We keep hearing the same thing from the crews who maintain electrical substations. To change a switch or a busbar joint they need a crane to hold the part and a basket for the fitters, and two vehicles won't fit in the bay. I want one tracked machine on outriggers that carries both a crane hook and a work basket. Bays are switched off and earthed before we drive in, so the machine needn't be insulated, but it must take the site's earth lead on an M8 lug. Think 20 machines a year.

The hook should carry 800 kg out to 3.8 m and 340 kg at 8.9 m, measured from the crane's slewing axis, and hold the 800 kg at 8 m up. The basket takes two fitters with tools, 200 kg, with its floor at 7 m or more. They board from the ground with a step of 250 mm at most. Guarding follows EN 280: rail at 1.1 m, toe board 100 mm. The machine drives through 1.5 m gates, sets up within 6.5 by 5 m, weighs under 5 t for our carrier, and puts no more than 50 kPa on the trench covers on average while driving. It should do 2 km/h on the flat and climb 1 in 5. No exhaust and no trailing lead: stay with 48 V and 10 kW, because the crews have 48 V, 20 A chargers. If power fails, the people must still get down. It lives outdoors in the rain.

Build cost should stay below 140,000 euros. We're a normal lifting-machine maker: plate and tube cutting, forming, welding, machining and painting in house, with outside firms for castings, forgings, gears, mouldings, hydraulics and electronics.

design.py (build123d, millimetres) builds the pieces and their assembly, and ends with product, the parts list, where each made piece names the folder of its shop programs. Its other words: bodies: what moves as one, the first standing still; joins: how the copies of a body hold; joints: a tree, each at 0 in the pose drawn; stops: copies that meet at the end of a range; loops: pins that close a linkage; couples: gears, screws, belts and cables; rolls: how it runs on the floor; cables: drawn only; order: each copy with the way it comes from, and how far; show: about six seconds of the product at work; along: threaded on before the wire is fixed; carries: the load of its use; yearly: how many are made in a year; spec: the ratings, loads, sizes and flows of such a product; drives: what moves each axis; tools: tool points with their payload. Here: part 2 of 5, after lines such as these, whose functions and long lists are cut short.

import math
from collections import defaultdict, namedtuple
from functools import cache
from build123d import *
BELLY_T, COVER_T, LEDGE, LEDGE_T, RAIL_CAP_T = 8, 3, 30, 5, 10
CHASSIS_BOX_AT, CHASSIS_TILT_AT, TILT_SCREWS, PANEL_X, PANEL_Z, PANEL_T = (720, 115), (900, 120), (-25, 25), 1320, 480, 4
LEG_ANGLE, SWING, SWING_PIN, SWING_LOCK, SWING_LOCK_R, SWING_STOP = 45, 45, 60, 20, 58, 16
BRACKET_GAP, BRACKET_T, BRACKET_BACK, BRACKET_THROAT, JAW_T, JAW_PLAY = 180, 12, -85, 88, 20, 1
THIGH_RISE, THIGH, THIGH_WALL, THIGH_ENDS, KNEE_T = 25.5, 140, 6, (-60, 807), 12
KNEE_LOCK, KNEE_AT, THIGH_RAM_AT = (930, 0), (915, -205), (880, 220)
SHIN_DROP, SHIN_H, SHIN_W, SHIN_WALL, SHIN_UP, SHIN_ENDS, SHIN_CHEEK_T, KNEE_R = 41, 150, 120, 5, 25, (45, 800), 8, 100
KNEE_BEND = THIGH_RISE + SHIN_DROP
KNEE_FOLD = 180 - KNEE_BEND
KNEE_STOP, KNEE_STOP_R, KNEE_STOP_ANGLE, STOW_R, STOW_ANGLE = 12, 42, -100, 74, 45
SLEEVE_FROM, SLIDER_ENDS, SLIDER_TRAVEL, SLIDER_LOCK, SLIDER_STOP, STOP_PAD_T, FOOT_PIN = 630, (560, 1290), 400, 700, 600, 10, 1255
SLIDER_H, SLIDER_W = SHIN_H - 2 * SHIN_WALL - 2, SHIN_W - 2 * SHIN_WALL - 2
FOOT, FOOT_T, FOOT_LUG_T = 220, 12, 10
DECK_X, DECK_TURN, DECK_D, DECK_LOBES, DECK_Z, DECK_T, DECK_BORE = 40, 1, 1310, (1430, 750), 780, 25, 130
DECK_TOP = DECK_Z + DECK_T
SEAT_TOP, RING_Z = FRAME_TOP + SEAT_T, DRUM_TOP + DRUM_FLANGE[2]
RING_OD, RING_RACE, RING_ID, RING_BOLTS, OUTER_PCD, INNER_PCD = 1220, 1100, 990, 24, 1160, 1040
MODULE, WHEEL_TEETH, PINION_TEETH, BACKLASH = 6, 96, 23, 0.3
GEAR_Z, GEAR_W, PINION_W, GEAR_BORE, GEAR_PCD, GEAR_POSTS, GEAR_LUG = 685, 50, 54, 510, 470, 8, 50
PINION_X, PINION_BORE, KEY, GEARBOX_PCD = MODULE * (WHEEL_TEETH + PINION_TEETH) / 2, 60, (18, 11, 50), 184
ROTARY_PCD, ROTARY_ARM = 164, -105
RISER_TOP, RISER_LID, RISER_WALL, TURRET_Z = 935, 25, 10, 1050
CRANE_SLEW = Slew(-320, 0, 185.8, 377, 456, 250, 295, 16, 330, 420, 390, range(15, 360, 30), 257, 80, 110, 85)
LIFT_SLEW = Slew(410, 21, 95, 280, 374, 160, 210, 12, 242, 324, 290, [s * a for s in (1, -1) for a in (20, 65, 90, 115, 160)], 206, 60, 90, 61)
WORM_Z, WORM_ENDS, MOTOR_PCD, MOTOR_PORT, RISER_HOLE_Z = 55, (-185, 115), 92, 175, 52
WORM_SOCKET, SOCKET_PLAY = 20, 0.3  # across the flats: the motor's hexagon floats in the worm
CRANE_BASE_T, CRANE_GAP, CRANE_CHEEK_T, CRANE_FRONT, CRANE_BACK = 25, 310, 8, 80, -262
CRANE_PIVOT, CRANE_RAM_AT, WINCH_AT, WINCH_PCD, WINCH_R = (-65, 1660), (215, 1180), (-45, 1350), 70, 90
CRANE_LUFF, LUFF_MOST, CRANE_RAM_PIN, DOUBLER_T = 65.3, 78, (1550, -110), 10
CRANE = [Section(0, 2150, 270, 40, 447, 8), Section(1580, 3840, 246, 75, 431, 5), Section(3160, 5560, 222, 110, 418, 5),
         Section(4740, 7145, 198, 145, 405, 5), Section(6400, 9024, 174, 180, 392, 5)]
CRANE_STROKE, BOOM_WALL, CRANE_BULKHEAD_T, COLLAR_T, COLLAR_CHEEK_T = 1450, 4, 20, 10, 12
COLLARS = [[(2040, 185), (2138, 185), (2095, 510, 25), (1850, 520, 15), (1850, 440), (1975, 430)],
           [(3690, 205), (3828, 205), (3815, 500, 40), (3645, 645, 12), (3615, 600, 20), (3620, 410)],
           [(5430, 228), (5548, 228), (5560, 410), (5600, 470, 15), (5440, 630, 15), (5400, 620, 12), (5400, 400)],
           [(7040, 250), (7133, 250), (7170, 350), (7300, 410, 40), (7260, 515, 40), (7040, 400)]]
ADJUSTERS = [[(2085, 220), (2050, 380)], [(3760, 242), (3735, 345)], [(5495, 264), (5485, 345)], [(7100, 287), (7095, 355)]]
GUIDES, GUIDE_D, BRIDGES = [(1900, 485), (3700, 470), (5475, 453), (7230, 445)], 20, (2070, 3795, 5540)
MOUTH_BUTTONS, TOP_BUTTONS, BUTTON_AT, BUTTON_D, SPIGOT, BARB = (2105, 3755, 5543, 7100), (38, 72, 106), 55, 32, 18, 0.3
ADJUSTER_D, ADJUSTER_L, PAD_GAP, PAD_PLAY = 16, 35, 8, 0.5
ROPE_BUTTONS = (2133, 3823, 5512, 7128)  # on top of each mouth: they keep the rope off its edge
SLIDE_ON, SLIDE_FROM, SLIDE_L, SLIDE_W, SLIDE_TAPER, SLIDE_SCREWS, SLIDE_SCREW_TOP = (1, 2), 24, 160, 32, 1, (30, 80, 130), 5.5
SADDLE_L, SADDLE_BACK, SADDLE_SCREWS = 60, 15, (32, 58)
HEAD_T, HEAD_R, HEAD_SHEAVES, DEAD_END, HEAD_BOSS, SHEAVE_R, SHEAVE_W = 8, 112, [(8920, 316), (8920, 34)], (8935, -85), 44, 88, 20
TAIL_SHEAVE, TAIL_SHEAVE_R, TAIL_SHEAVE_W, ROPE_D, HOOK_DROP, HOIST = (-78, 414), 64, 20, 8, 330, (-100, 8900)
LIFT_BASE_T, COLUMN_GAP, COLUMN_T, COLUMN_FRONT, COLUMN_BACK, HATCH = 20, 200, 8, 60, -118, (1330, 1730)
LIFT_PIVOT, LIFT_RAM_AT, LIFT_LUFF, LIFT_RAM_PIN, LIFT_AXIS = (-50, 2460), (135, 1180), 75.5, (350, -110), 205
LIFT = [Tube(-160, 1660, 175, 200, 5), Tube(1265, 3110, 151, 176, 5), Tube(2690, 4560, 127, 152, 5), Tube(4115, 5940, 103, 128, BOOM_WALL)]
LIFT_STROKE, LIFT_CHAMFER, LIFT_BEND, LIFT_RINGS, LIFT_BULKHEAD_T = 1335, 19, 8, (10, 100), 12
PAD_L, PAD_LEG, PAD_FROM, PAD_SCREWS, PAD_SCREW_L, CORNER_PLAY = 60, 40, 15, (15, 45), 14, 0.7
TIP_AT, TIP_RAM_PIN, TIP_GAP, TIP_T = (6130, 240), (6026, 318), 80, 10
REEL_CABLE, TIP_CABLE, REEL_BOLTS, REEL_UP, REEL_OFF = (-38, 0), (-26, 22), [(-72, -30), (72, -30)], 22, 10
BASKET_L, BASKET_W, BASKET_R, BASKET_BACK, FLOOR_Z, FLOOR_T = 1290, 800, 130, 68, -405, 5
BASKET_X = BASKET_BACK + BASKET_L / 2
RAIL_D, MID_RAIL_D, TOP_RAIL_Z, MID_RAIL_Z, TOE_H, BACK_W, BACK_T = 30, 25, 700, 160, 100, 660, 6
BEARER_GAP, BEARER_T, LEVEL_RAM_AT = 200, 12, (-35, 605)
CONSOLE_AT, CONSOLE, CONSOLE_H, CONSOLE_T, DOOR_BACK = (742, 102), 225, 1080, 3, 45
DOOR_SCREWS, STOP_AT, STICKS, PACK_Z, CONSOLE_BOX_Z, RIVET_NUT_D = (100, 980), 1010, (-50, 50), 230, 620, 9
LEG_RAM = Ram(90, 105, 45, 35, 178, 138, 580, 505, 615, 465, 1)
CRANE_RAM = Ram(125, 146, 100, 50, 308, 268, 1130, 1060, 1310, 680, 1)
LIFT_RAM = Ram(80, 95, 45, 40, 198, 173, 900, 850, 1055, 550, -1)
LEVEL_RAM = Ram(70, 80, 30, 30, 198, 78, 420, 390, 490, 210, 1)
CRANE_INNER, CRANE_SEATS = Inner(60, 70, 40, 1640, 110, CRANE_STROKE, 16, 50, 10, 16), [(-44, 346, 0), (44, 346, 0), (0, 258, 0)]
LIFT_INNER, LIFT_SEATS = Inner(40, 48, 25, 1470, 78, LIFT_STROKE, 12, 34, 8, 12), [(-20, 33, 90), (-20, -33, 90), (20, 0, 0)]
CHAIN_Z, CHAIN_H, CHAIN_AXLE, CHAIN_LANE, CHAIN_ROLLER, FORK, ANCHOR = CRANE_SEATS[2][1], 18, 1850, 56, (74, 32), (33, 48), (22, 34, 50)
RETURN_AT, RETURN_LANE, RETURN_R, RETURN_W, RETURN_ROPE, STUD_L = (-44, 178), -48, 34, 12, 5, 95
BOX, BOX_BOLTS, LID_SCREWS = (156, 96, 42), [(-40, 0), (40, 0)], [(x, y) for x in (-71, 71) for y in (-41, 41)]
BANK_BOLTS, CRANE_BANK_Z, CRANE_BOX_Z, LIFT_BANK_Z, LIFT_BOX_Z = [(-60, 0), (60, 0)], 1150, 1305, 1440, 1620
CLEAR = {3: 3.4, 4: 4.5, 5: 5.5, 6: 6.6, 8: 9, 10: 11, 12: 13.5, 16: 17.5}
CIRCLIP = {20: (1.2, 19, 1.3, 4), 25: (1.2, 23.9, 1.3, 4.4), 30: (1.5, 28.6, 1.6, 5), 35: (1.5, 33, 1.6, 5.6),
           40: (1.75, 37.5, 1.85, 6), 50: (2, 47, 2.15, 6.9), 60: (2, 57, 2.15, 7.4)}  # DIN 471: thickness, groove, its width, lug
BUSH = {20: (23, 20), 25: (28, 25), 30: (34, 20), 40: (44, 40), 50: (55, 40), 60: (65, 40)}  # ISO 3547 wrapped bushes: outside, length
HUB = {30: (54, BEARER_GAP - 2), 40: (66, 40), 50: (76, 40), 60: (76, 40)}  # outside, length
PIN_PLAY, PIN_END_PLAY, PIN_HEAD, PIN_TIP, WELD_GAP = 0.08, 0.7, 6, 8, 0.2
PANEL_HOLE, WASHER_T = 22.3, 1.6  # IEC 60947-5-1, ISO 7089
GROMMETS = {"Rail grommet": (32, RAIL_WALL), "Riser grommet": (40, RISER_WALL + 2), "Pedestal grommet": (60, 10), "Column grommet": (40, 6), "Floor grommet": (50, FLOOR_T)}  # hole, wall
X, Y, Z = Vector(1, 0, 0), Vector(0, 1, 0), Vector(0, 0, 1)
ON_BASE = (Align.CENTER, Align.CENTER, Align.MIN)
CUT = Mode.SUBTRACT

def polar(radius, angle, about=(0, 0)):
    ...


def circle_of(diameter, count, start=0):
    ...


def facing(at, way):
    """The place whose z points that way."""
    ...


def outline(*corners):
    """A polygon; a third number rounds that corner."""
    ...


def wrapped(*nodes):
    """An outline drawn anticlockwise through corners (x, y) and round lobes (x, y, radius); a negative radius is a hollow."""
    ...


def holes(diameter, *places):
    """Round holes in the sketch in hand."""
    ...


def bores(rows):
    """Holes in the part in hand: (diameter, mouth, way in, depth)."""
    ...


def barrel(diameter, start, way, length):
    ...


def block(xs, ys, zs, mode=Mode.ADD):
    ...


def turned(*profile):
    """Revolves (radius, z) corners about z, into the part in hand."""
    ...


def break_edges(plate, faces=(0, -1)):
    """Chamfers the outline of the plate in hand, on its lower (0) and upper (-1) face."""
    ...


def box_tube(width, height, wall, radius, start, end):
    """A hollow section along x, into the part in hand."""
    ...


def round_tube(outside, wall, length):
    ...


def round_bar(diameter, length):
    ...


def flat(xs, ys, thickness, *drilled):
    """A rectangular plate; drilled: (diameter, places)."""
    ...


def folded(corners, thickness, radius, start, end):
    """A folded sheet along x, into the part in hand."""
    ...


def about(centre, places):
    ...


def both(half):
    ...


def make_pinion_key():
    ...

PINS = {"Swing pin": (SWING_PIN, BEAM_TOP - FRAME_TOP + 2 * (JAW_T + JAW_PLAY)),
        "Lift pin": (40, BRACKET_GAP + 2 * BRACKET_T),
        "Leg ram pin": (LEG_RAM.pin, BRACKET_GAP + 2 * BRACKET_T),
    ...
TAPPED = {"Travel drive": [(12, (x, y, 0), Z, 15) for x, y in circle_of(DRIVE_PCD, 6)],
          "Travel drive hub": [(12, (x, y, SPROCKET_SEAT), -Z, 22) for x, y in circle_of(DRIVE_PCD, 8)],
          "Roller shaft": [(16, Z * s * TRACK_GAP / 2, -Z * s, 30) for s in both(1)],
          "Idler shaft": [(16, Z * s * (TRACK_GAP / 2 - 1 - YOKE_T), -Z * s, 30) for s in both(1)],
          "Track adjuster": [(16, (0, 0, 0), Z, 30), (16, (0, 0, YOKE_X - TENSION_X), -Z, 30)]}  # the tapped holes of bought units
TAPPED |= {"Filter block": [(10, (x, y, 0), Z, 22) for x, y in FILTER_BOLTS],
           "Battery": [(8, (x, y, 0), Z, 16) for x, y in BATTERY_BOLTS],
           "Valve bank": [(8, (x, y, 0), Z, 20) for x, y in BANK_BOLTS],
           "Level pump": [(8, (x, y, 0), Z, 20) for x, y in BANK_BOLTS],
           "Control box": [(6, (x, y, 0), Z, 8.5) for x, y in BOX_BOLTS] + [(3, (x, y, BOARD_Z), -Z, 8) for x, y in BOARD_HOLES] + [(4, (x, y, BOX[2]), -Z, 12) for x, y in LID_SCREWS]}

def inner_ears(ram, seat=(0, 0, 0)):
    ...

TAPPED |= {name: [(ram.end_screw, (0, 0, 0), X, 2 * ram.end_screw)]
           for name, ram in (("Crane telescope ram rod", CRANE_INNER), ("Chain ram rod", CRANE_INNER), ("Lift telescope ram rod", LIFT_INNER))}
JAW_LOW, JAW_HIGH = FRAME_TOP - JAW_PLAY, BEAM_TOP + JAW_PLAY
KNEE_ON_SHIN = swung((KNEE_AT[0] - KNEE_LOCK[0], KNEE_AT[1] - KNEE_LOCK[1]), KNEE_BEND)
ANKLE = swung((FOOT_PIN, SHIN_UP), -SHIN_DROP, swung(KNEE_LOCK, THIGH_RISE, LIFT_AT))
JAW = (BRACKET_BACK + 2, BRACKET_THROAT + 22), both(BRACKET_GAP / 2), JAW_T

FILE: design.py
def make_upper_jaw():
    return flat(*JAW, (SWING_PIN, [(0, 0)]), (SWING_LOCK, [(-SWING_LOCK_R, 0)]), (SWING_STOP, [(SWING_LOCK_R, 0)]))


def make_lower_jaw():
    return flat(*JAW, (SWING_PIN, [(0, 0)]))


def make_bracket_web():
    return flat(both(BRACKET_GAP / 2), (JAW_LOW, JAW_HIGH), 12)


def make_thigh():
    with BuildPart() as thigh:
        box_tube(THIGH, THIGH, THIGH_WALL, 12, *THIGH_ENDS)
        bores([(HUB[40][0] + 2 * WELD_GAP, (0, -THIGH / 2, 0), Y, THIGH)])
    return thigh.part


def make_thigh_cap():
    with BuildPart() as cap:
        with BuildSketch():
            RectangleRounded(THIGH - 6, THIGH - 6, 9)
        extrude(amount=8)
    return cap.part


def make_knee_plate():
    with BuildPart() as plate:
        with BuildSketch():
            add(wrapped((600, -54), (760, -114, -60), (*KNEE_AT, 62), (968, -130, 55), (*KNEE_LOCK, 78), (*THIGH_RAM_AT, 55), (690, 134, -80), (600, 54)))
            holes(LEG_RAM.pin, KNEE_AT, THIGH_RAM_AT)
            holes(30, KNEE_LOCK, polar(STOW_R, STOW_ANGLE, KNEE_AT))
            holes(KNEE_STOP, polar(KNEE_STOP_R, KNEE_STOP_ANGLE, KNEE_AT))
        extrude(amount=KNEE_T)
    return plate.part


def make_shin():
    with BuildPart() as shin:
        box_tube(SHIN_W, SHIN_H, SHIN_WALL, 10, *SHIN_ENDS)
        bores([(25, (SLIDER_LOCK, -SHIN_W / 2, 0), Y, SHIN_W), (CLEAR[10], (SLIDER_STOP, 0, -SHIN_H / 2), Z, SHIN_WALL)])
    return shin.part


SLEEVE_Y, SLEEVE_Z = (SHIN_W + SHIN_WALL) / 2, (SHIN_H + SHIN_WALL) / 2
SLEEVE_LINE = [(1, -SLEEVE_Z), (SLEEVE_Y, -SLEEVE_Z), (SLEEVE_Y, SLEEVE_Z), (1, SLEEVE_Z)]


def make_shin_sleeve():
    """One half of the band round the shin's mouth."""
    with BuildPart() as sleeve:
        folded(SLEEVE_LINE, SHIN_WALL, 10, SLEEVE_FROM, SHIN_ENDS[1] - 8)
        bores([(25, (SLIDER_LOCK, 0, 0), Y, SHIN_W)])
    return sleeve.part


def make_stop_pad():
    return flat(both(18), both(18), STOP_PAD_T, (10, [(0, 0)]))


def make_shin_cheek():
    stow = polar(STOW_R, STOW_ANGLE + KNEE_FOLD + KNEE_BEND, KNEE_ON_SHIN)
    stop = [polar(KNEE_STOP_R, KNEE_STOP_ANGLE + KNEE_BEND + KNEE_FOLD * k / 2, KNEE_ON_SHIN) for k in range(3)]
    with BuildPart() as cheek:
        with BuildSketch():
            add(wrapped((0, 0, KNEE_R), (*stow, 32), (*KNEE_ON_SHIN, 62), (330, SHIN_UP - 58), (330, SHIN_UP + 58)))
            holes(30, (0, 0), stow)
            holes(LEG_RAM.pin, KNEE_ON_SHIN)
            SlotArc(Edge.make_three_point_arc(*stop), KNEE_STOP + 0.4, mode=CUT)
        extrude(amount=SHIN_CHEEK_T)
    return cheek.part


KNEE_CAP_T = 4
KNEE_CAP_R = KNEE_R - 2 - KNEE_CAP_T / 2
KNEE_CAP = [(SHIN_ENDS[0], KNEE_CAP_R), (-KNEE_CAP_R, KNEE_CAP_R), (-KNEE_CAP_R, -KNEE_CAP_R), (20, -KNEE_CAP_R)]


def make_knee_cap():
    with BuildPart() as cap:
        folded(KNEE_CAP, KNEE_CAP_T, KNEE_CAP_R - KNEE_CAP_T / 2, *both(SHIN_W / 2))
    return cap.part


def make_slider():
    with BuildPart() as slider:
        box_tube(SLIDER_W, SLIDER_H, SHIN_WALL, 10, *SLIDER_ENDS)
        bores([(25, (x, -SLIDER_W / 2, 0), Y, SLIDER_W) for x in (SLIDER_LOCK, SLIDER_LOCK + SLIDER_TRAVEL)])
        bores([(PINS["Foot pin"][0] + 2, (FOOT_PIN, -SLIDER_W / 2, 0), Y, SLIDER_W)])  # the foot hangs loose, and finds the ground
        with BuildSketch(Plane.XY.offset(-SLIDER_H / 2)):  # the stop screw runs here
            with Locations((SLIDER_STOP + SLIDER_TRAVEL / 2, 0)):
                SlotCenterToCenter(SLIDER_TRAVEL, 10.4)
        extrude(amount=SHIN_WALL, mode=CUT)
    return slider.part


def make_foot_plate():
    with BuildPart() as plate:
        with BuildSketch():
            RectangleRounded(FOOT, FOOT, 6)
        extrude(amount=FOOT_T)
    return plate.part


def make_foot_lug():
    with BuildPart() as lug:
        with BuildSketch():
            add(wrapped((-32, FOOT_T), (62, FOOT_T), (0, ANKLE[1], 30)))
            holes(PINS["Foot pin"][0], (0, ANKLE[1]))
        extrude(amount=FOOT_LUG_T)
    return lug.part


# ---------------------------------------------------------------- deck
TAPPED |= {"Outer slewing ring": [(16, (x, y, DECK_Z - RING_Z), -Z, 40) for x, y in circle_of(OUTER_PCD, RING_BOLTS)],
           "Rotary joint housing": [(8, (x, y, DECK_Z - SEAT_TOP), -Z, 18) for x, y in circle_of(ROTARY_PCD, 4, 45)]}
RING_SEAT = 60  # under the heads of the inner ring's bolts


def make_inner_slewing_ring():
    race, top = RING_RACE / 2, DECK_Z - RING_Z - 10
    with BuildPart() as ring:
        turned((RING_ID / 2, 0), (race, 0), (race, 33), (race + 12, 45), (race, 57), (race, top), (RING_ID / 2, top))
        with Locations(*[(x, y, top) for x, y in circle_of(INNER_PCD, RING_BOLTS)]):
            CounterBoreHole(CLEAR[16] / 2, 13, top - RING_SEAT)
    return ring.part


def make_outer_slewing_ring():
    race, top = RING_RACE / 2 + 0.2, DECK_Z - RING_Z
    with BuildPart() as ring:
        turned((race, 10), (RING_OD / 2, 10), (RING_OD / 2, top), (race, top), (race, 57), (race + 12, 45), (race, 33))
        barrel(12, (RING_OD / 2 - 2, 0, 25), X, 22)  # grease nipple
        bores(TAPPED["Outer slewing ring"])
    return ring.part


def make_deck():
    with BuildPart() as deck:
        with BuildSketch() as plan:
            Circle(DECK_D / 2)
            RectangleRounded(*DECK_LOBES, 95)
            fillet([v for v in plan.vertices() if abs(abs(v.Y) - DECK_LOBES[1] / 2) < 0.1 and abs(math.hypot(v.X, v.Y) - DECK_D / 2) < 0.1], 130)
            holes(DECK_BORE, (0, 0))
            holes(110, (CRANE_SLEW.x, 0), (LIFT_SLEW.x, 0))  # hose ways under the risers
            holes(CLEAR[16], *circle_of(OUTER_PCD, RING_BOLTS))
        extrude(amount=DECK_T)
        break_edges(deck)
        with Locations(*[(x, y, DECK_T) for x, y in circle_of(ROTARY_PCD, 4, 45)]):
            CounterSinkHole(CLEAR[8] / 2, 9, counter_sink_angle=90)
    return deck.part


def spur_gear(teeth):
    """Involute teeth of 20 degrees, the first along x, with the root that a hob leaves."""
    pitch, angle, depth, step = MODULE * teeth / 2, math.radians(20), 1.25 * MODULE, 360 / teeth
    base, root, tip, half = pitch * math.cos(angle), pitch - depth, pitch + MODULE, (math.pi * MODULE / 2 - BACKLASH) / 2

    corner = 0.2 * MODULE
    sunk = depth - corner

    def on_root(roll):
        out = 1 + corner / math.hypot(roll, sunk)
        along, radius = roll * out, pitch - sunk * out
        return math.hypot(radius, along), math.degrees((half + sunk * math.tan(angle) + corner / math.cos(angle) + roll) / pitch - math.atan(along / radius))

    def on_flank(radius):
        pressure = math.acos(base / radius)
        return radius, math.degrees(half / pitch + math.tan(angle) - angle - math.tan(pressure) + pressure)

    flank = [on_root(sunk / math.tan(angle) * share) for share in (0, 0.06, 0.15, 0.3, 0.6, 1)]
    flank += [on_flank(flank[-1][0] + (tip - flank[-1][0]) * k / 6) for k in range(1, 7)]
    with BuildSketch() as gear:
        with BuildLine():
            for at in (k * step for k in range(teeth)):
                for s in both(1):
                    Spline(*[polar(radius, at + s * off) for radius, off in flank])
                ThreePointArc(polar(tip, at - flank[-1][1]), polar(tip, at), polar(tip, at + flank[-1][1]))
                ThreePointArc(polar(root, at + flank[0][1]), polar(root, at + step / 2), polar(root, at + step - flank[0][1]))
        make_face()
    return gear.sketch


POST_PLACES = circle_of(GEAR_PCD, GEAR_POSTS, 180 / GEAR_POSTS)
POST_H = DECK_Z - GEAR_Z - GEAR_W


def make_slew_wheel():
    """A rim with a lug for each post."""
    with BuildSketch() as window:
        Circle(GEAR_BORE / 2)
        holes(GEAR_LUG, *POST_PLACES)
        fillet([v for v in window.vertices() if abs(math.hypot(v.X, v.Y) - GEAR_BORE / 2) < 0.1 and abs(v.Y) > 0.1], 12)
    with BuildPart() as wheel:
        with BuildSketch():
            add(spur_gear(WHEEL_TEETH))
            add(window.sketch, mode=CUT)
            holes(CLEAR[16], *POST_PLACES)
        extrude(amount=GEAR_W)
    return wheel.part


KEYWAY = PINION_BORE / 2 + 4.5, KEY[0] + 0.08  # DIN 6885, D10


def make_slew_pinion():
    with BuildPart() as pinion:
        with BuildSketch():
            add(spur_gear(PINION_TEETH))
            holes(PINION_BORE, (0, 0))
            Rectangle(*KEYWAY, align=(Align.MIN, Align.CENTER), mode=CUT)
        extrude(amount=PINION_W)
    return pinion.part


def make_wheel_post():
    with BuildPart() as post:
        turned((8, 0), (25, 0), (25, POST_H - 1), (24, POST_H), (8, POST_H))
    return post.part


PINION_Z = GEAR_Z - (PINION_W - GEAR_W) / 2 - SEAT_TOP
KEY_AT = (PINION_BORE / 2 - 7, 0, PINION_Z + PINION_W / 2)


def make_slew_gearbox():
    with BuildPart() as case:
        turned((0, -185), (52, -185), (52, -90), (75, -90), (75, 0), (108, 0), (108, 15), (60, 15), (60, PINION_Z - 6), (35.05, PINION_Z - 6), (35.05, 70.1), (40.1, 70.1), (40.1, 19.9), (0, 19.9))
        bores([(CLEAR[12], (x, y, 0), Z, 15) for x, y in circle_of(GEARBOX_PCD, 6, 30)])
    return case.part


def make_slew_gearbox_shaft():
    radius, top = PINION_BORE / 2 - 0.02, PINION_Z + PINION_W
    _, groove, width, _ = CIRCLIP[PINION_BORE]
    with BuildPart() as shaft:
        turned((0, 20), (40, 20), (40, 70), (35, 70), (35, PINION_Z), (radius, PINION_Z), (radius, top), (groove / 2, top), (groove / 2, top + width),
               (radius, top + width), (radius, top + 6), (radius - 1, top + 7), (0, top + 7))
        with Locations(KEY_AT):
            add(make_pinion_key(), mode=CUT)
    return shaft.part


def make_rotary_joint_spool():
    with BuildPart() as spool:
        turned((0, -70), (60, -70), (60, 38), (40, 38), (40, 150), (48, 150), (48, 170), (0, 170))
        block((ROTARY_ARM - 18, 0), both(18), (0, 10))  # torque arm
        bores([(CLEAR[12], (ROTARY_ARM, 0, 0), Z, 10)])
    return spool.part


def make_rotary_joint_housing():
    top = DECK_Z - SEAT_TOP
    with BuildPart() as housing:
        turned((40.05, 38.2), (65, 38.2), (65, top - 18), (95, top - 18), (95, top), (0, top), (0, 170.2), (48.1, 170.2), (48.1, 149.8), (40.05, 149.8))
        bores(TAPPED["Rotary joint housing"])
    return housing.part


def foot_bolts(slew):
    return circle_of(slew.foot_pcd, slew.feet, 180 / slew.feet)


def ring_bolts(slew):
    return [polar(slew.pcd / 2, a) for a in slew.angles]


def riser_lid(slew):
    with BuildPart() as lid:
        with BuildSketch():
            Circle(slew.body / 2 + 4)
            holes(slew.bore, (0, 0))
            holes(16, *foot_bolts(slew))
            if OUTER_PCD / 2 - abs(slew.x) < slew.body / 2:  # lets the driver reach the deck's screw
                with PolarLocations(OUTER_PCD / 2 - slew.x + 20, 1, -slew.worm_way):
                    SlotCenterToCenter(40, 28, mode=CUT)
        extrude(amount=RISER_LID)
    return lid.part


def riser(slew):
    with BuildPart() as tube:
        add(round_tube(slew.riser, RISER_WALL, RISER_TOP - RISER_LID - DECK_TOP))
        bores([(GROMMETS["Riser grommet"][0], (0, 0, RISER_HOLE_Z), Vector(slew.worm_at, MOTOR_PORT), slew.riser)])  # for the slew motor's hoses and cable
    return tube.part


def worm_housing(slew):
    """The worm lies along y, on the +x side."""
    wheel = slew.worm_at - slew.worm / 2 - 1
    with BuildPart() as housing:
        Cylinder(slew.body / 2, 100, align=ON_BASE)
        barrel(slew.casing, (slew.worm_at, WORM_ENDS[0], WORM_Z), Y, WORM_ENDS[1] - WORM_ENDS[0])
        barrel(110, (slew.worm_at, WORM_ENDS[1], WORM_Z), -Y, 22)
        bores([(slew.bore, (0, 0, 0), Z, 15), (2 * wheel + 6, (0, 0, 15), Z, 73), (slew.hub + 0.2, (0, 0, 15), Z, 100),
               (slew.worm + 4, (slew.worm_at, -60.1, WORM_Z), Y, 120.2), (35.1, (slew.worm_at, -110, WORM_Z), Y, 110 + WORM_ENDS[1])]
              + [(CLEAR[16], (x, y, 0), Z, 15) for x, y in foot_bolts(slew)] + motor_taps(slew))
    return housing.part


def motor_taps(slew):
    return [(8, (slew.worm_at, WORM_ENDS[1], WORM_Z + z), -Y, 18) for z in both(MOTOR_PCD / 2)]


def ring_taps(slew):
    return [(16, (x, y, TURRET_Z - RISER_TOP), -Z, 40) for x, y in ring_bolts(slew)]


def worm_ring(slew):
    wheel, top = slew.worm_at - slew.worm / 2 - 1, TURRET_Z - RISER_TOP
    with BuildPart() as ring:
        turned((slew.ring_bore / 2, 15.1), (slew.hub / 2, 15.1), (slew.hub / 2, 25), (wheel, 25), (wheel, 87.9), (slew.hub / 2, 87.9), (slew.hub / 2, top), (slew.ring_bore / 2, top))
        bores(ring_taps(slew))
    return ring.part


def worm(slew):
    with BuildPart() as shaft:
        turned((0, -108), (17.5, -108), (17.5, -60), (slew.worm / 2, -60), (slew.worm / 2, 60), (17.5, 60), (17.5, WORM_ENDS[1] - 3), (0, WORM_ENDS[1] - 3))
        with BuildSketch(Plane.XY.offset(WORM_ENDS[1] - 35)):
            RegularPolygon(WORM_SOCKET / 2, 6, major_radius=False)
        extrude(amount=35, mode=CUT)
    return shaft.part


TAPPED |= {"Crane worm drive": motor_taps(CRANE_SLEW), "Lift worm drive": motor_taps(LIFT_SLEW), "Crane worm ring": ring_taps(CRANE_SLEW), "Lift worm ring": ring_taps(LIFT_SLEW),
           "Winch": [(12, (x, y, s * CRANE_GAP / 2), -Z * s, 25) for s in both(1) for x, y in circle_of(WINCH_PCD, 4, 45)]}


def make_slew_motor():
    with BuildPart() as motor:
        turned((12.55, 0), (55, 0), (55, 10), (37, 10), (37, 95), (0, 95), (0, 70.1), (25.1, 70.1), (25.1, 29.9), (12.55, 29.9))
        bores([(CLEAR[8], (0, y, 0), Z, 10) for y in both(MOTOR_PCD / 2)])
    return motor.part


def make_slew_motor_shaft():
    with BuildPart() as shaft:
        turned((0, -2), (12.5, -2), (12.5, 30), (25, 30), (25, 70), (0, 70))
        with BuildSketch(Plane.XY.offset(-34.8)):
            RegularPolygon((WORM_SOCKET - SOCKET_PLAY) / 2, 6, major_radius=False)
        extrude(amount=33)
    return shaft.part


def make_crane_riser():
    return riser(CRANE_SLEW)


def make_crane_riser_lid():
    return riser_lid(CRANE_SLEW)


def make_crane_worm_drive():
    return worm_housing(CRANE_SLEW)


def make_crane_worm_ring():
    return worm_ring(CRANE_SLEW)


def make_crane_worm():
    return worm(CRANE_SLEW)


def make_lift_riser():
    return riser(LIFT_SLEW)


def make_lift_riser_lid():
    return riser_lid(LIFT_SLEW)


def make_lift_worm_drive():
    return worm_housing(LIFT_SLEW)


def make_lift_worm_ring():
    return worm_ring(LIFT_SLEW)


def make_lift_worm():
    return worm(LIFT_SLEW)


# ---------------------------------------------------------------- crane
CRANE_FLOOR = TURRET_Z + CRANE_BASE_T
CRANE_REEL, REEL_CORD, CRANE_HOSE_WAY, WEB_HOSE_WAY = (45, 190), (45, 215), (-55, 115), (45, 1132)
RAM_SLACK = [(-130, 0), (-115, 128), (5, 128), (35, WEB_HOSE_WAY[0])]  # (ahead, across) under the winch: a bight that pays out as the boom comes down
BOOM_SLACK = [(-183, 1440), (-60, 1440), (-60, 1550), (-195, 1550)]  # (ahead, up) over the winch, likewise


def make_crane_base():
    with BuildPart() as base:
        with BuildSketch():
            add(outline((-280, -250, 60), (305, -250, 60), (305, 250, 60), (-280, 250, 60)))
            holes(150, (0, 0))
            holes(CLEAR[16], *ring_bolts(CRANE_SLEW))
        extrude(amount=CRANE_BASE_T)
    return base.part


def make_crane_cheek():
    with BuildPart() as cheek:
        with BuildSketch():
            add(outline((-270, CRANE_FLOOR), (292, CRANE_FLOOR), (170, 1756, 90), (-286, 1756, 90)))
            holes(CRANE_RAM.pin, CRANE_PIVOT, CRANE_RAM_AT)
            holes(CLEAR[12], *about(WINCH_AT, circle_of(WINCH_PCD, 4, 45)))
        extrude(amount=CRANE_CHEEK_T)
    return cheek.part


def make_crane_front_web():
    hole, wall = GROMMETS["Pedestal grommet"]
    return flat(both(CRANE_GAP / 2), (CRANE_FLOOR, 1560), wall, (hole, [WEB_HOSE_WAY]))


def make_crane_rear_web():
    return flat(both(CRANE_GAP / 2), (CRANE_FLOOR, CRANE_BOX_Z + 55), 8, (CLEAR[8], about((0, CRANE_BANK_Z), BANK_BOLTS)), (CLEAR[6], about((0, CRANE_BOX_Z), BOX_BOLTS)))


def make_winch_cap():
    with BuildPart() as cap:
        with BuildSketch():
            Circle(54)
            holes(CLEAR[12], *circle_of(WINCH_PCD, 4, 45))
        extrude(amount=8)
    return cap.part


def make_winch():  # motor, brake and planetary gear lie inside the drum
    half = CRANE_GAP / 2
    with BuildPart() as spindle:
        turned((0, -half), (60, -half), (60, 30 - half), (55, 30 - half), (55, half - 30), (60, half - 30), (60, half), (0, half))
        bores(TAPPED["Winch"])
    return spindle.part


def make_winch_drum():
    """Eleven turns wide, so that the rope runs on within 5 degrees."""
    half, lay = CRANE_GAP / 2 - 30.2, 11 * ROPE_D / 2
    side = [(55.05, half), (72, half), (72, lay + 10), (115, lay + 10), (115, lay), (WINCH_R - ROPE_D / 2, lay)]  # the two lower layers of rope are drawn solid
    with BuildPart() as drum:
        turned(*[(r, -z) for r, z in side], *side[::-1])
    return drum.part


def crease(section):
    """Where the half-round belly meets the flat sides."""
    return section.low + section.width / 2


def crane_profile(section):
    with BuildSketch() as profile:
        add(wrapped((0, crease(section), section.width / 2), (section.width / 2, section.top), (-section.width / 2, section.top)))
    return profile.sketch


def shell_line(section):
    half, low, top = (section.width - BOOM_WALL) / 2, section.low + BOOM_WALL / 2, section.top - section.lid
    return [(-half, top), (-half, low), (half, low), (half, top)]


def side_buttons(section):
    return [(section.tail + BUTTON_AT, s * section.width / 2, section.top - 95) for s in both(1)]


def top_buttons(section):
    """They stand over the side walls, which carry their load."""
    return [(section.tail + x, y) for x in TOP_BUTTONS for y in both(section.width / 2 - 18)]


def slide_lanes(section):
    return both((section.width - SLIDE_W) / 2)


def slide_screws(section):
    return [(section.tail + SLIDE_FROM + x, y) for x in SLIDE_SCREWS for y in slide_lanes(section)]


def crane_shell(k):
    section = CRANE[k]
    with BuildPart() as shell:
        folded(shell_line(section), BOOM_WALL, section.width / 2 - BOOM_WALL, section.tail + CRANE_BULKHEAD_T, section.mouth)
        if k > 0:
            bores([(SPIGOT, p, -Y * math.copysign(1, p[1]), BOOM_WALL) for p in side_buttons(section)] + [(SPIGOT, (section.tail + BUTTON_AT, 0, section.low), Z, 10)])
        if k < len(ADJUSTERS):
            bores([(ADJUSTER_D, (x, -section.width, z), Y, 2 * section.width) for x, z in ADJUSTERS[k]])
            bores([(CLEAR[8], (section.mouth - back, 0, section.low), Z, 10) for back in SADDLE_SCREWS])
        else:
            x, z = HEAD_SHEAVES[0]
            bores([(HEAD_BOSS + 2 * WELD_GAP, (x, -section.width, z), Y, 2 * section.width), (20, (x + SHEAVE_R, 0, section.low), Z, 10)])
    return shell.part


def crane_top(k):
    section = CRANE[k]
    with BuildPart() as plate:
        with BuildSketch():
            with Locations((section.tail + CRANE_BULKHEAD_T, 0)):
                Rectangle(section.mouth - section.tail - CRANE_BULKHEAD_T, section.width, align=(Align.MIN, Align.CENTER))
            if k in SLIDE_ON:
                holes(5, *slide_screws(section))
            elif k > 0:
                holes(SPIGOT, *top_buttons(section))
            if k < len(ADJUSTERS):
                holes(SPIGOT, (MOUTH_BUTTONS[k], 0), (ROPE_BUTTONS[k], 0))
            else:
                with Locations((HEAD_SHEAVES[0][0], 0)):  # the upper sheave stands through
                    RectangleRounded(2 * SHEAVE_R + ROPE_D + 6, SHEAVE_W + 4, 4, mode=CUT)
        extrude(amount=section.lid)
        break_edges(plate, [-1])
    return plate.part


def ram_ways(k, ram, seats, play):
    """In the sketch of bulkhead k: the rod of the next ram is screwed to it, its own ram's flange too, and the earlier rams pass through."""
    for n, seat in enumerate(seats[:k + 1]):
        holes(CLEAR[ram.end_screw] if n == k else ram.tube + play, seat[:2])
        if n == k - 1:
            holes(ram.screw, *inner_ears(ram, seat))


RETURN_STRANDS = [(RETURN_LANE, RETURN_AT[1] + z) for z in both(RETURN_R)]
CHAIN_ENDS = {2: CHAIN_LANE, 4: -CHAIN_LANE}  # on which bulkhead, and how far across


def crane_bulkhead(k):
    with BuildPart() as plate:
        with BuildSketch():
            add(crane_profile(CRANE[k]))
            ram_ways(k, CRANE_INNER, CRANE_SEATS, 4)
            if k == 0:
                holes(50, CRANE_HOSE_WAY)
                holes(6, *about(CRANE_REEL, REEL_BOLTS))
            if k >= 3:
                left, right = -CHAIN_ROLLER[0] / 2 - 2, CHAIN_LANE + CHAIN_H / 2 + 3
                with Locations(((left + right) / 2, CHAIN_Z)):
                    RectangleRounded(right - left, ANCHOR[1] + 4, 3, mode=CUT)
                holes(14 if k == 3 else 8, RETURN_STRANDS[1])
            if k in CHAIN_ENDS:
                holes(CLEAR[16], (CHAIN_ENDS[k], CHAIN_Z))
            holes(14, REEL_CORD)
        extrude(amount=CRANE_BULKHEAD_T)
    return plate.part


def collar_cheek(k):
    with BuildPart() as cheek:
        with BuildSketch():
            add(outline(*COLLARS[k]))
            holes(ADJUSTER_D, *ADJUSTERS[k])
            holes(GUIDE_D + 2 * WELD_GAP, GUIDES[k])
        extrude(amount=COLLAR_CHEEK_T)
    return cheek.part


def collar_flange(k):
    radius = CRANE[k].width / 2
    with BuildPart() as flange:
        with BuildSketch():
            with Locations((0, -24 if k < 3 else -2)):
                Circle(radius + 14)
            Rectangle(4 * radius, 2 * radius, align=(Align.CENTER, Align.MAX), mode=Mode.INTERSECT)
            holes(2 * (radius + WELD_GAP), (0, 0))
        extrude(amount=COLLAR_T)
    return flange.part


def collar_bridge(k):
    half = CRANE[k].width / 2
    with BuildPart() as bridge:
        with BuildSketch():
            add(outline((-half, 0), (-14, 0), (-14, 32, 10), (14, 32, 10), (14, 0), (half, 0), (half, 50), (-half, 50)))
        extrude(amount=COLLAR_T)
    return bridge.part


def rope_guide(k):
    return round_bar(GUIDE_D, CRANE[k].width + 2 * COLLAR_CHEEK_T + 6)


def saddle_arcs(k):
    """(Centre, radius) of the saddle's seat in section k and of its bed for the next."""
    outer, inner = CRANE[k], CRANE[k + 1]
    return (crease(outer), outer.width / 2 - BOOM_WALL), (crease(inner), inner.width / 2 + PAD_PLAY)


def saddle(k):
    """It lines the whole belly, so that neither section is pressed out of round."""
    seat, bed = saddle_arcs(k)
    with BuildPart() as pad:
        with BuildSketch():
            with Locations((0, seat[0])):
                Circle(seat[1])
            holes(2 * bed[1], (0, bed[0]))
            with Locations((0, seat[0])):
                Rectangle(CRANE[k].width, 2 * seat[1], align=(Align.CENTER, Align.MAX), mode=Mode.INTERSECT)
        extrude(amount=SADDLE_L)
        bores([(8, (0, CRANE[k].low, SADDLE_L + SADDLE_BACK - back), Y, 40) for back in SADDLE_SCREWS])
        if k == 2:
            bores([(8, (*RETURN_STRANDS[0], 0), Z, SADDLE_L), (CLEAR[8], (*RETURN_STRANDS[0], 0), Z, SADDLE_L - 20)])
    return pad.part


NECKS = {"Side button": BOOM_WALL + 0.2, "Top button": CRANE[1].lid + 0.2, "Deep button": CRANE[0].lid + 0.2, "Belly button": BOOM_WALL + 0.8}
NECK_D, BARB_L = SPIGOT - 0.2, 2.5


def slide_button(name, height, edge):
    """A nylon pad whose hollow spigot snaps through a boom's wall."""
    neck, barb, bore, rim = NECKS[name], SPIGOT / 2 + BARB, SPIGOT / 2 - 2.5, BUTTON_D / 2
    with BuildPart() as button:
        turned((bore, -neck - BARB_L), (barb - 1, -neck - BARB_L), (barb, -neck - 0.5), (barb, -neck), (NECK_D / 2, -neck), (NECK_D / 2, 0),
               (rim, 0), (rim, height - edge), (rim - edge, height), (bore, height))
    return button.part


def make_side_button():
    return slide_button("Side button", PAD_GAP - PAD_PLAY, 1)


def make_top_button():
    return slide_button("Top button", PAD_GAP - PAD_PLAY, 1)


def make_deep_button():
    return slide_button("Deep button", PAD_GAP - PAD_PLAY, 1)


def make_belly_button():
    return slide_button("Belly button", CRANE[1].low - CRANE[0].low - BOOM_WALL - 1.2, 4)


SLIDE_SINK = 2 * (1.12 * 5 + PAD_GAP - PAD_PLAY - SLIDE_SCREW_TOP)


def make_slide_pad():
    """Nylon over a side wall. It is thinner towards the tail, and so lies flat when the section cocks under its load."""
    height = PAD_GAP - PAD_PLAY
    with BuildPart() as pad:
        extrude(outline((0, 0), (SLIDE_L, 0), (SLIDE_L, height), (0, height - SLIDE_TAPER)), SLIDE_W, Z)
        with Locations(*[facing((x, height, SLIDE_W / 2), Y) for x in SLIDE_SCREWS]):
            CounterSinkHole(CLEAR[5] / 2, SLIDE_SINK / 2, PAD_GAP, 90)
    return pad.part


def make_crane_root_plate():
    with BuildPart() as plate:
        with BuildSketch():
            add(wrapped((0, 0, 70), (235, 40, -80), (845, 120), (845, 185), (380, 430), (-20, 430), (-75, 310), (-75, 200)))
            add(outline((45, 312, 12), (170, 208, 20), (500, 208, 14), (340, 312, 30)), mode=CUT)
            holes(HUB[50][0] + 2 * WELD_GAP, (0, 0))
        extrude(amount=DOUBLER_T)
    return plate.part


def make_crane_ram_lug():
    with BuildPart() as lug:
        with BuildSketch():
            add(outline((1395, 320, 20), (1395, 130, 150), (1490, -165, 55), (1630, -165, 55), (1722, 150, 200), (1718, 320, 30)))
            holes(CRANE_RAM.pin, CRANE_RAM_PIN)
        extrude(amount=DOUBLER_T)
    return lug.part


def make_tail_lug():
    with BuildPart() as lug:
        with BuildSketch():
            add(wrapped((*TAIL_SHEAVE, 24), (0, TAIL_SHEAVE[1] - 45), (0, TAIL_SHEAVE[1] + 18)))
            holes(PINS["Tail pin"][0], TAIL_SHEAVE)
        extrude(amount=HEAD_T)
    return lug.part


def make_head_plate():
    x, top = HEAD_SHEAVES[0]
    with BuildPart() as plate:
        with BuildSketch():
            add(wrapped((x, -55, HEAD_R), (x, top, HEAD_R), (8790, 380), (8790, 275), (8760, 170, -70), (8812, 35, 35)))
            holes(HEAD_BOSS + 2 * WELD_GAP, *HEAD_SHEAVES)
            holes(20, DEAD_END)
        extrude(amount=HEAD_T)
    return plate.part


def make_head_bulkhead():
    with BuildPart() as plate:
        extrude(crane_profile(CRANE[-1]), COLLAR_T, Z)
    return plate.part


def make_head_cover():
    section = CRANE[-1]
    with BuildPart() as cover:
        with BuildSketch():
            with Locations((0, crease(section) - 35)):
                Rectangle(section.width, 285, align=(Align.CENTER, Align.MAX))
            holes(section.width + 2 * WELD_GAP, (0, crease(section)))
        extrude(amount=BOOM_WALL)
    return cover.part


HEAD_BOSS_L = CRANE[-1].width / 2 + HEAD_T - SHEAVE_W / 2 - 0.5


def make_head_boss():
    bore, outside = PINS["Head pin"][0] / 2, HEAD_BOSS / 2
    with BuildPart() as boss:
        turned((bore, 0), (outside, 0), (outside, HEAD_BOSS_L - 1), (outside - 1, HEAD_BOSS_L), (bore + 1, HEAD_BOSS_L), (bore, HEAD_BOSS_L - 1))
    return boss.part


def make_sheave_guard():  # keeps the rope in its groove
    return round_tube(2 * (SHEAVE_R + ROPE_D), SHEAVE_R + ROPE_D - HEAD_BOSS / 2 - WELD_GAP, 4)

def sheave(pitch_radius, rope, width, bore):
    """The groove is a tenth wider than its rope."""
    groove, rim = 0.55 * rope, pitch_radius + rope / 2
    with BuildPart() as wheel:
        with BuildSketch(Plane.XZ):
            Polygon((bore / 2, -width / 2), (rim, -width / 2), (rim, width / 2), (bore / 2, width / 2), align=None)
            with Locations((pitch_radius + rope, 0)):
                SlotCenterToCenter(2 * rope, 2 * groove, mode=CUT)
        revolve(axis=Axis.Z)
    return wheel.part


def make_head_sheave():
    return sheave(SHEAVE_R, ROPE_D, SHEAVE_W, BUSH[30][0])


def make_tail_sheave():
    return sheave(TAIL_SHEAVE_R, ROPE_D, TAIL_SHEAVE_W, BUSH[20][0])


def make_hook():
    """It hangs from its rope socket at the origin."""
    with BuildPart() as hook:
        turned((0, 0), (8, 0), (13, -12), (13, -70), (9, -80), (9, -130), (0, -130))
        with BuildLine(Plane.XZ) as spine:
            FilletPolyline((0, -120), (0, -165), (40, -225), (40, -300), (-50, -300), (-50, -235), radius=42)
        with BuildSketch(Plane.XY.offset(-120)):
            Circle(12)
        sweep(path=spine.line)
    return hook.part


# ---------------------------------------------------------------- chain and rope of the crane's last section
def make_chain_roller():
    (diameter, width), bore = CHAIN_ROLLER, BUSH[25][0] / 2
    with BuildPart() as roller:
        turned((bore, -width / 2), (diameter / 2, -width / 2), (diameter / 2, width / 2 - 1), (diameter / 2 - 1, width / 2), (bore + 1, width / 2), (bore, width / 2 - 1))
    return roller.part


ANCHOR_STUD = CRANE_BULKHEAD_T + 22


def make_chain_anchor():
    with BuildPart() as anchor:
        Box(*ANCHOR, align=ON_BASE)
        barrel(16, (0, 0, 0), -Z, ANCHOR_STUD)
    return anchor.part


def make_return_sheave():
    return sheave(RETURN_R, RETURN_ROPE, RETURN_W, PINS["Return pin"][0] + 0.3)


def make_return_lug():
    with BuildPart() as lug:
        with BuildSketch():
            add(wrapped((*RETURN_AT, 19), (0, RETURN_AT[1] - 8), (0, RETURN_AT[1] + 22)))
            holes(PINS["Return pin"][0], RETURN_AT)
        extrude(amount=HEAD_T)
    return lug.part


def make_rope_stud():
    with BuildPart() as stud:
        turned((0, -STUD_L), (3, -STUD_L), (4, 4 - STUD_L), (4, -0.6), (3.4, 0), (0, 0))
    return stud.part


# ---------------------------------------------------------------- the crane's sections, from the root out
def make_crane_shell_1():
    return crane_shell(0)


def make_crane_shell_2():
    return crane_shell(1)


def make_crane_shell_3():
    return crane_shell(2)


def make_crane_shell_4():
    return crane_shell(3)


def make_crane_shell_5():
    return crane_shell(4)


def make_crane_top_1():
    return crane_top(0)


def make_crane_top_2():
    return crane_top(1)


def make_crane_top_3():
    return crane_top(2)


def make_crane_top_4():
    return crane_top(3)


def make_crane_top_5():
    return crane_top(4)


def make_crane_bulkhead_1():
    return crane_bulkhead(0)


def make_crane_bulkhead_2():
    return crane_bulkhead(1)


def make_crane_bulkhead_3():
    return crane_bulkhead(2)


def make_crane_bulkhead_4():
    return crane_bulkhead(3)


def make_crane_bulkhead_5():
    return crane_bulkhead(4)


def make_collar_cheek_1():
    return collar_cheek(0)


def make_collar_cheek_2():
    return collar_cheek(1)


def make_collar_cheek_3():
    return collar_cheek(2)


def make_collar_cheek_4():
    return collar_cheek(3)


def make_collar_flange_1():
    return collar_flange(0)


def make_collar_flange_2():
    return collar_flange(1)


def make_collar_flange_3():
    return collar_flange(2)


def make_collar_flange_4():
    return collar_flange(3)


def make_collar_bridge_1():
    return collar_bridge(0)


def make_collar_bridge_2():
    return collar_bridge(1)


def make_collar_bridge_3():
    return collar_bridge(2)


def make_rope_guide_1():
    return rope_guide(0)


def make_rope_guide_2():
    return rope_guide(1)


def make_rope_guide_3():
    return rope_guide(2)


def make_rope_guide_4():
    return rope_guide(3)


def make_saddle_1():
    return saddle(0)


def make_saddle_2():
    return saddle(1)


def make_saddle_3():
    return saddle(2)


def make_saddle_4():
    return saddle(3)


# ---------------------------------------------------------------- basket boom
LIFT_FLOOR = TURRET_Z + LIFT_BASE_T
HATCH_SCREWS = [(y, z) for y in both(50) for z in (HATCH[0] - 14, HATCH[1] + 14)]
COLUMN_HOSE_WAY, LIFT_HOSE_WAY = (70, 1280), (0, -68)


def make_column_base():
    with BuildPart() as base:
        with BuildSketch():
            Circle(LIFT_SLEW.body / 2)
            holes(100, (0, 0))
            holes(CLEAR[16], *ring_bolts(LIFT_SLEW))
        extrude(amount=LIFT_BASE_T)
    return base.part


def make_column_side():
    with BuildPart() as plate:
        with BuildSketch():
            add(wrapped((COLUMN_BACK - 10, LIFT_FLOOR), (140, LIFT_FLOOR), (*LIFT_RAM_AT, 52), (COLUMN_FRONT + 320, 1560, -300), (COLUMN_FRONT - 40, 2340, 60), (*LIFT_PIVOT, 70), (COLUMN_BACK - 10, 2250)))
            holes(LIFT_RAM.pin, LIFT_PIVOT, LIFT_RAM_AT)
        extrude(amount=COLUMN_T)
        break_edges(plate)
    return plate.part


def make_column_front():
    hole, wall = GROMMETS["Column grommet"]
    return flat(both(COLUMN_GAP / 2), (LIFT_FLOOR, 2270), wall, (CLEAR[8], about((0, LIFT_BANK_Z), BANK_BOLTS)), (CLEAR[6], about((0, LIFT_BOX_Z), BOX_BOLTS)), (hole, [COLUMN_HOSE_WAY]))


def make_column_back():
    with BuildPart() as plate:
        with BuildSketch():
            add(outline((-COLUMN_GAP / 2, LIFT_FLOOR), (COLUMN_GAP / 2, LIFT_FLOOR), (COLUMN_GAP / 2, 2130), (-COLUMN_GAP / 2, 2130)))
            with Locations((0, sum(HATCH) / 2)):
                RectangleRounded(166, HATCH[1] - HATCH[0], 15, mode=CUT)
            holes(6, *HATCH_SCREWS)
        extrude(amount=6)
    return plate.part


def make_column_hatch():
    return flat(both(90), (HATCH[0] - 26, HATCH[1] + 26), COVER_T, (CLEAR[6], HATCH_SCREWS))


def half_shell_line(tube):
    """All sections have the same corners outside, whatever their wall."""
    half, high = (tube.width - tube.wall) / 2, (tube.height - tube.wall) / 2
    cut = LIFT_CHAMFER - (tube.wall - BOOM_WALL) / 2 * (2 - math.sqrt(2))
    return [(half, 0), (half, high - cut), (half - cut, high), (cut - half, high), (-half, high - cut), (-half, 0)]


def half_shell_bend(tube):
    return LIFT_BEND + BOOM_WALL - tube.wall


def octagon(tube, proud=0):
    """A section's outside, or what stands that far proud of it."""
    grow = BOOM_WALL / 2 + proud
    half, high = tube.width / 2 + proud, tube.height / 2 + proud
    cut, radius = LIFT_CHAMFER + grow * (2 - math.sqrt(2)), LIFT_BEND + BOOM_WALL + proud
    upper = [(half, high - cut), (half - cut, high), (cut - half, high), (-half, high - cut)]
    return outline(*[(s * y, s * z, radius) for s in (1, -1) for y, z in upper])


CORNER_IN = (LIFT_CHAMFER + BOOM_WALL / 2 * (2 - math.sqrt(2))) / 2  # from a section's square corner to the middle of its bevel, along each side
CORNER_GAP = (PAD_GAP + BOOM_WALL) * math.sqrt(2) - LIFT[0].wall


def on_bevel(out, along):
    """A place in a corner pad's frame, that far out from the inner section's bevel."""
    return *polar(out, 45, (-CORNER_IN, -CORNER_IN)), along


def half_shell(k):
    tube = LIFT[k]
    screws = [(4, tube.tail + PAD_FROM)] * (k > 0) + [(CLEAR[4], tube.mouth - PAD_FROM - PAD_L)] * (k < len(LIFT) - 1)
    with BuildPart() as shell:
        folded(half_shell_line(tube), tube.wall, half_shell_bend(tube), tube.tail + LIFT_BULKHEAD_T, tube.mouth)
        bores([(d, (start + x, s * (tube.width / 2 - CORNER_IN), tube.height / 2 - CORNER_IN), (0, -s, -1), tube.wall + 1) for d, start in screws for x in PAD_SCREWS for s in both(1)])
    return shell.part


def lift_collar(k):
    with BuildPart() as ring:
        with BuildSketch():
            add(octagon(LIFT[k], 10))
            add(octagon(LIFT[k], WELD_GAP), mode=CUT)
        extrude(amount=8)
    return ring.part


def lift_bulkhead(k):
    with BuildPart() as plate:
        with BuildSketch():
            add(octagon(LIFT[k]))
            ram_ways(k, LIFT_INNER, LIFT_SEATS, 3)
            holes(12, REEL_CABLE)
            if k == 0:
                holes(6, *REEL_BOLTS)
                holes(38, LIFT_HOSE_WAY)
            if k == len(LIFT_SEATS):  # the three holes are one window
                for seat in LIFT_SEATS[:2]:
                    add(wrapped((*seat[:2], 12), (*LIFT_SEATS[2][:2], 12)), mode=CUT)
        extrude(amount=LIFT_BULKHEAD_T)
    return plate.part


def corner_pad(inside, outside):
    """Nylon between the corners of two sections, with that play to each. The inner one's square corner is the origin."""
    outer, inner = LIFT[:2]
    with BuildSketch() as pad:
        with Locations((-inner.width / 2, -inner.height / 2)):
            add(octagon(outer, -outer.wall - outside))
            add(octagon(inner, inside), mode=CUT)
        Rectangle(2 * PAD_LEG, 2 * PAD_LEG, mode=Mode.INTERSECT)
    return pad.sketch


def make_mouth_pad():
    with BuildPart() as pad:
        extrude(corner_pad(CORNER_PLAY, 0), PAD_L, Z)
        bores([(4, on_bevel(0, x), X + Y, CORNER_GAP + 1) for x in PAD_SCREWS])
    return pad.part


PAD_SINK = 2 * (1.12 * 4 + CORNER_GAP - CORNER_PLAY + BOOM_WALL - PAD_SCREW_L)  # the screws' heads lie under what wears away


def make_tail_pad():
    with BuildPart() as pad:
        extrude(corner_pad(0, CORNER_PLAY), PAD_L, Z)
        with Locations(*[facing(on_bevel(CORNER_GAP - CORNER_PLAY, x), X + Y) for x in PAD_SCREWS]):
            CounterSinkHole(CLEAR[4] / 2, PAD_SINK / 2, CORNER_GAP, 90)
    return pad.part


def make_cable_reel():
    with BuildPart() as reel:
        with BuildSketch():
            with Locations((0, REEL_BOLTS[0][1])):
                SlotCenterToCenter(2 * REEL_BOLTS[1][0], 18)
            holes(CLEAR[6], *REEL_BOLTS)
        extrude(amount=-6)
        barrel(18, (0, REEL_BOLTS[0][1], 0), -Z, REEL_OFF)
        barrel(140, (0, REEL_UP, -REEL_OFF), -Z, 56)
    return reel.part


def make_lift_root_plate():
    with BuildPart() as plate:
        with BuildSketch():
            add(wrapped((0, 0, 55), (*LIFT_RAM_PIN, 48), (520, LIFT_AXIS - 65), (520, LIFT_AXIS + 65), (-135, LIFT_AXIS + 65), (-135, LIFT_AXIS - 65)))
            holes(HUB[40][0] + 2 * WELD_GAP, (0, 0))
            holes(LIFT_RAM.pin, LIFT_RAM_PIN)
        extrude(amount=COLUMN_T)
    return plate.part


def make_tip_plate():
    with BuildPart() as plate:
        with BuildSketch():
            add(octagon(LIFT[-1], 2))
            holes(16, TIP_CABLE)
        extrude(amount=TIP_T)
    return plate.part


def make_tip_cheek():
    start = LIFT[-1].mouth + TIP_T
    with BuildPart() as cheek:
        with BuildSketch():
            add(wrapped((start, LIFT_AXIS - 45), (*TIP_AT, 44), (*TIP_RAM_PIN, 34), (start, LIFT_AXIS + 45)))
            holes(HUB[30][0] + 2 * WELD_GAP, TIP_AT)
            holes(LEVEL_RAM.pin, TIP_RAM_PIN)
        extrude(amount=TIP_T)
    return cheek.part


def make_half_shell_1():
    return half_shell(0)


def make_half_shell_2():
    return half_shell(1)


def make_half_shell_3():
    return half_shell(2)


def make_half_shell_4():
    return half_shell(3)


def make_lift_collar_1():
    return lift_collar(0)


def make_lift_collar_2():
    return lift_collar(1)


def make_lift_collar_3():
    return lift_collar(2)


def make_lift_bulkhead_1():
    return lift_bulkhead(0)


def make_lift_bulkhead_2():
    return lift_bulkhead(1)


def make_lift_bulkhead_3():
    return lift_bulkhead(2)


def make_lift_bulkhead_4():
    return lift_bulkhead(3)


# ---------------------------------------------------------------- basket
POST_SPOTS = [(sx * x, sy * y) for sx in both(1) for sy in both(1)
              for x, y in ((BASKET_L / 2 - BASKET_R, (BASKET_W - RAIL_D) / 2), ((BASKET_L - RAIL_D) / 2, BASKET_W / 2 - BASKET_R))]
FLOOR_HOLE, BEARER_HOLE, BASKET_TILT_AT = (675, 160), (675, FLOOR_Z - 30), (420, FLOOR_Z - 32)


def half_hoop(inset):
    """Corners of one half of a hoop that runs that far inside the basket's outline."""
    x, y = BASKET_L / 2 - inset, BASKET_W / 2 - inset
    return [(0, -y), (x, -y), (x, y), (0, y)]


def guard_rail(diameter, inset):
    corners = half_hoop(inset)
    with BuildPart() as rail:
        with BuildLine() as path:
            FilletPolyline(*corners, radius=BASKET_R - inset)
        with BuildSketch(Plane(corners[0], z_dir=X)):
            Circle(diameter / 2)
            Circle(diameter / 2 - 3, mode=CUT)
        sweep(path=path.line)
    return rail.part


def make_top_rail():
    return guard_rail(RAIL_D, RAIL_D / 2)


def make_mid_rail():
    return guard_rail(MID_RAIL_D, RAIL_D + MID_RAIL_D / 2)


def make_guard_post():
    return round_tube(RAIL_D, 3, TOP_RAIL_Z - RAIL_D / 2 - FLOOR_Z)


TOE_T = 3
TOE_INSET = RAIL_D + TOE_T / 2


def make_toe_board():
    with BuildPart() as board:
        folded(half_hoop(TOE_INSET), TOE_T, BASKET_R - TOE_INSET - TOE_T / 2, 0, TOE_H)
    return board.part


def make_basket_floor():
    with BuildPart() as floor:
        with BuildSketch():
            RectangleRounded(BASKET_L, BASKET_W, BASKET_R)
            holes(GROMMETS["Floor grommet"][0], (FLOOR_HOLE[0] - BASKET_X, FLOOR_HOLE[1]))
        extrude(amount=FLOOR_T)
        break_edges(floor)
    return floor.part


def make_basket_back():
    with BuildPart() as back:
        with BuildSketch():
            with Locations((0, FLOOR_Z - FLOOR_T)):
                Rectangle(BACK_W, TOP_RAIL_Z + 5 - FLOOR_Z + FLOOR_T, align=(Align.CENTER, Align.MIN))
        extrude(amount=BACK_T)
        break_edges(back)
    return back.part


def make_basket_bearer():
    front, under = BASKET_BACK - BACK_T, FLOOR_Z - FLOOR_T
    with BuildPart() as bearer:
        with BuildSketch():
            add(wrapped((-20, under - 35, 45), (1250, under - 25), (1250, under), (front, under), (front, LEVEL_RAM_AT[1] + 50), (*LEVEL_RAM_AT, 40)))
            holes(LEVEL_RAM.pin, (0, 0), LEVEL_RAM_AT)
            with Locations(BEARER_HOLE):
                SlotOverall(44, 16, mode=CUT)
            holes(6, *about(BASKET_TILT_AT, [(x, 0) for x in TILT_SCREWS]))
        extrude(amount=BEARER_T)
        break_edges(bearer)
    return bearer.part


CONSOLE_BEND = 4
CONSOLE_HALF, DOOR_HALF = (CONSOLE - CONSOLE_T) / 2, (CONSOLE - 3 * CONSOLE_T) / 2
DOOR_Y = -CONSOLE / 2 + DOOR_BACK
DOOR_LINE = [(-DOOR_HALF, DOOR_Y + 42), (-DOOR_HALF, DOOR_Y + CONSOLE_T / 2), (DOOR_HALF, DOOR_Y + CONSOLE_T / 2), (DOOR_HALF, DOOR_Y + 42)]


def console_line(side):
    return [(side * CONSOLE_HALF, -CONSOLE / 2), (side * CONSOLE_HALF, CONSOLE_HALF), (0, CONSOLE_HALF)]


def console_half(side):  # too deep to fold in one, so welded down its back
    """It stands along its own x."""
    with BuildPart() as column:
        folded(console_line(side), CONSOLE_T, CONSOLE_BEND, 0, CONSOLE_H)
        bores([(CLEAR[6], (x, -CONSOLE, DOOR_Y + 28), Y, 2 * CONSOLE) for x in DOOR_SCREWS])
        bores([(CLEAR[8], (PACK_Z, y, 0), Z, CONSOLE) for y, _ in BANK_BOLTS] + [(CLEAR[6], (CONSOLE_BOX_Z, y, 0), Z, CONSOLE) for y, _ in BOX_BOLTS])
    return column.part


def make_console_right_half():
    return console_half(1)


def make_console_left_half():
    return console_half(-1)


def make_console_door():
    with BuildPart() as door:
        folded(DOOR_LINE, CONSOLE_T, CONSOLE_BEND, 8, CONSOLE_H - 8)
        bores([(RIVET_NUT_D, (x, -CONSOLE, DOOR_Y + 28), Y, 2 * CONSOLE) for x in DOOR_SCREWS])
        bores([(PANEL_HOLE, (x, y, DOOR_Y), Z, CONSOLE_T) for x, y in [(STOP_AT, 0)] + [(STOP_AT - 100, y) for y in STICKS]])
    return door.part


def make_console_lid():
    with BuildPart() as lid:
        with BuildSketch():
            with Locations((12, 0)):
                RectangleRounded(CONSOLE + 30, CONSOLE + 6, 6)
        extrude(amount=CONSOLE_T)
    return lid.part


# ---------------------------------------------------------------- where each copy goes, and in which order
PLACES, BODIES, SCREWS = defaultdict(list), {"frame": []}, {}
JOINS, JOINTS, STOPS, LOOPS, COUPLES, DRIVES = [], [], [], [], [], []
HERE = Location()


def spot(frame, point):
    return [round(v, 3) for v in (frame * Pos(*point)).position]


def heading(frame, way):
    return [round(v, 6) for v in (frame * Pos(*way)).position - frame.position]


def upright(y, thickness):
    """Stands a plate that is drawn in x and z, with its middle at y."""
    return Pos(0, y + thickness / 2, 0) * Rot(90, 0, 0)


def crosswise(x):
    """Stands a plate that is drawn in y and z, from x on."""
    return Plane.YZ.offset(x).location


def link(at, angle=0):
    """The frame of a link that is pinned at (x, z) and rises at that angle."""
    return Pos(at[0], 0, at[1]) * Rot(0, -angle, 0)


def aimed(foot, head):
    return link(foot, math.degrees(math.atan2(head[1] - foot[1], head[0] - foot[0])))
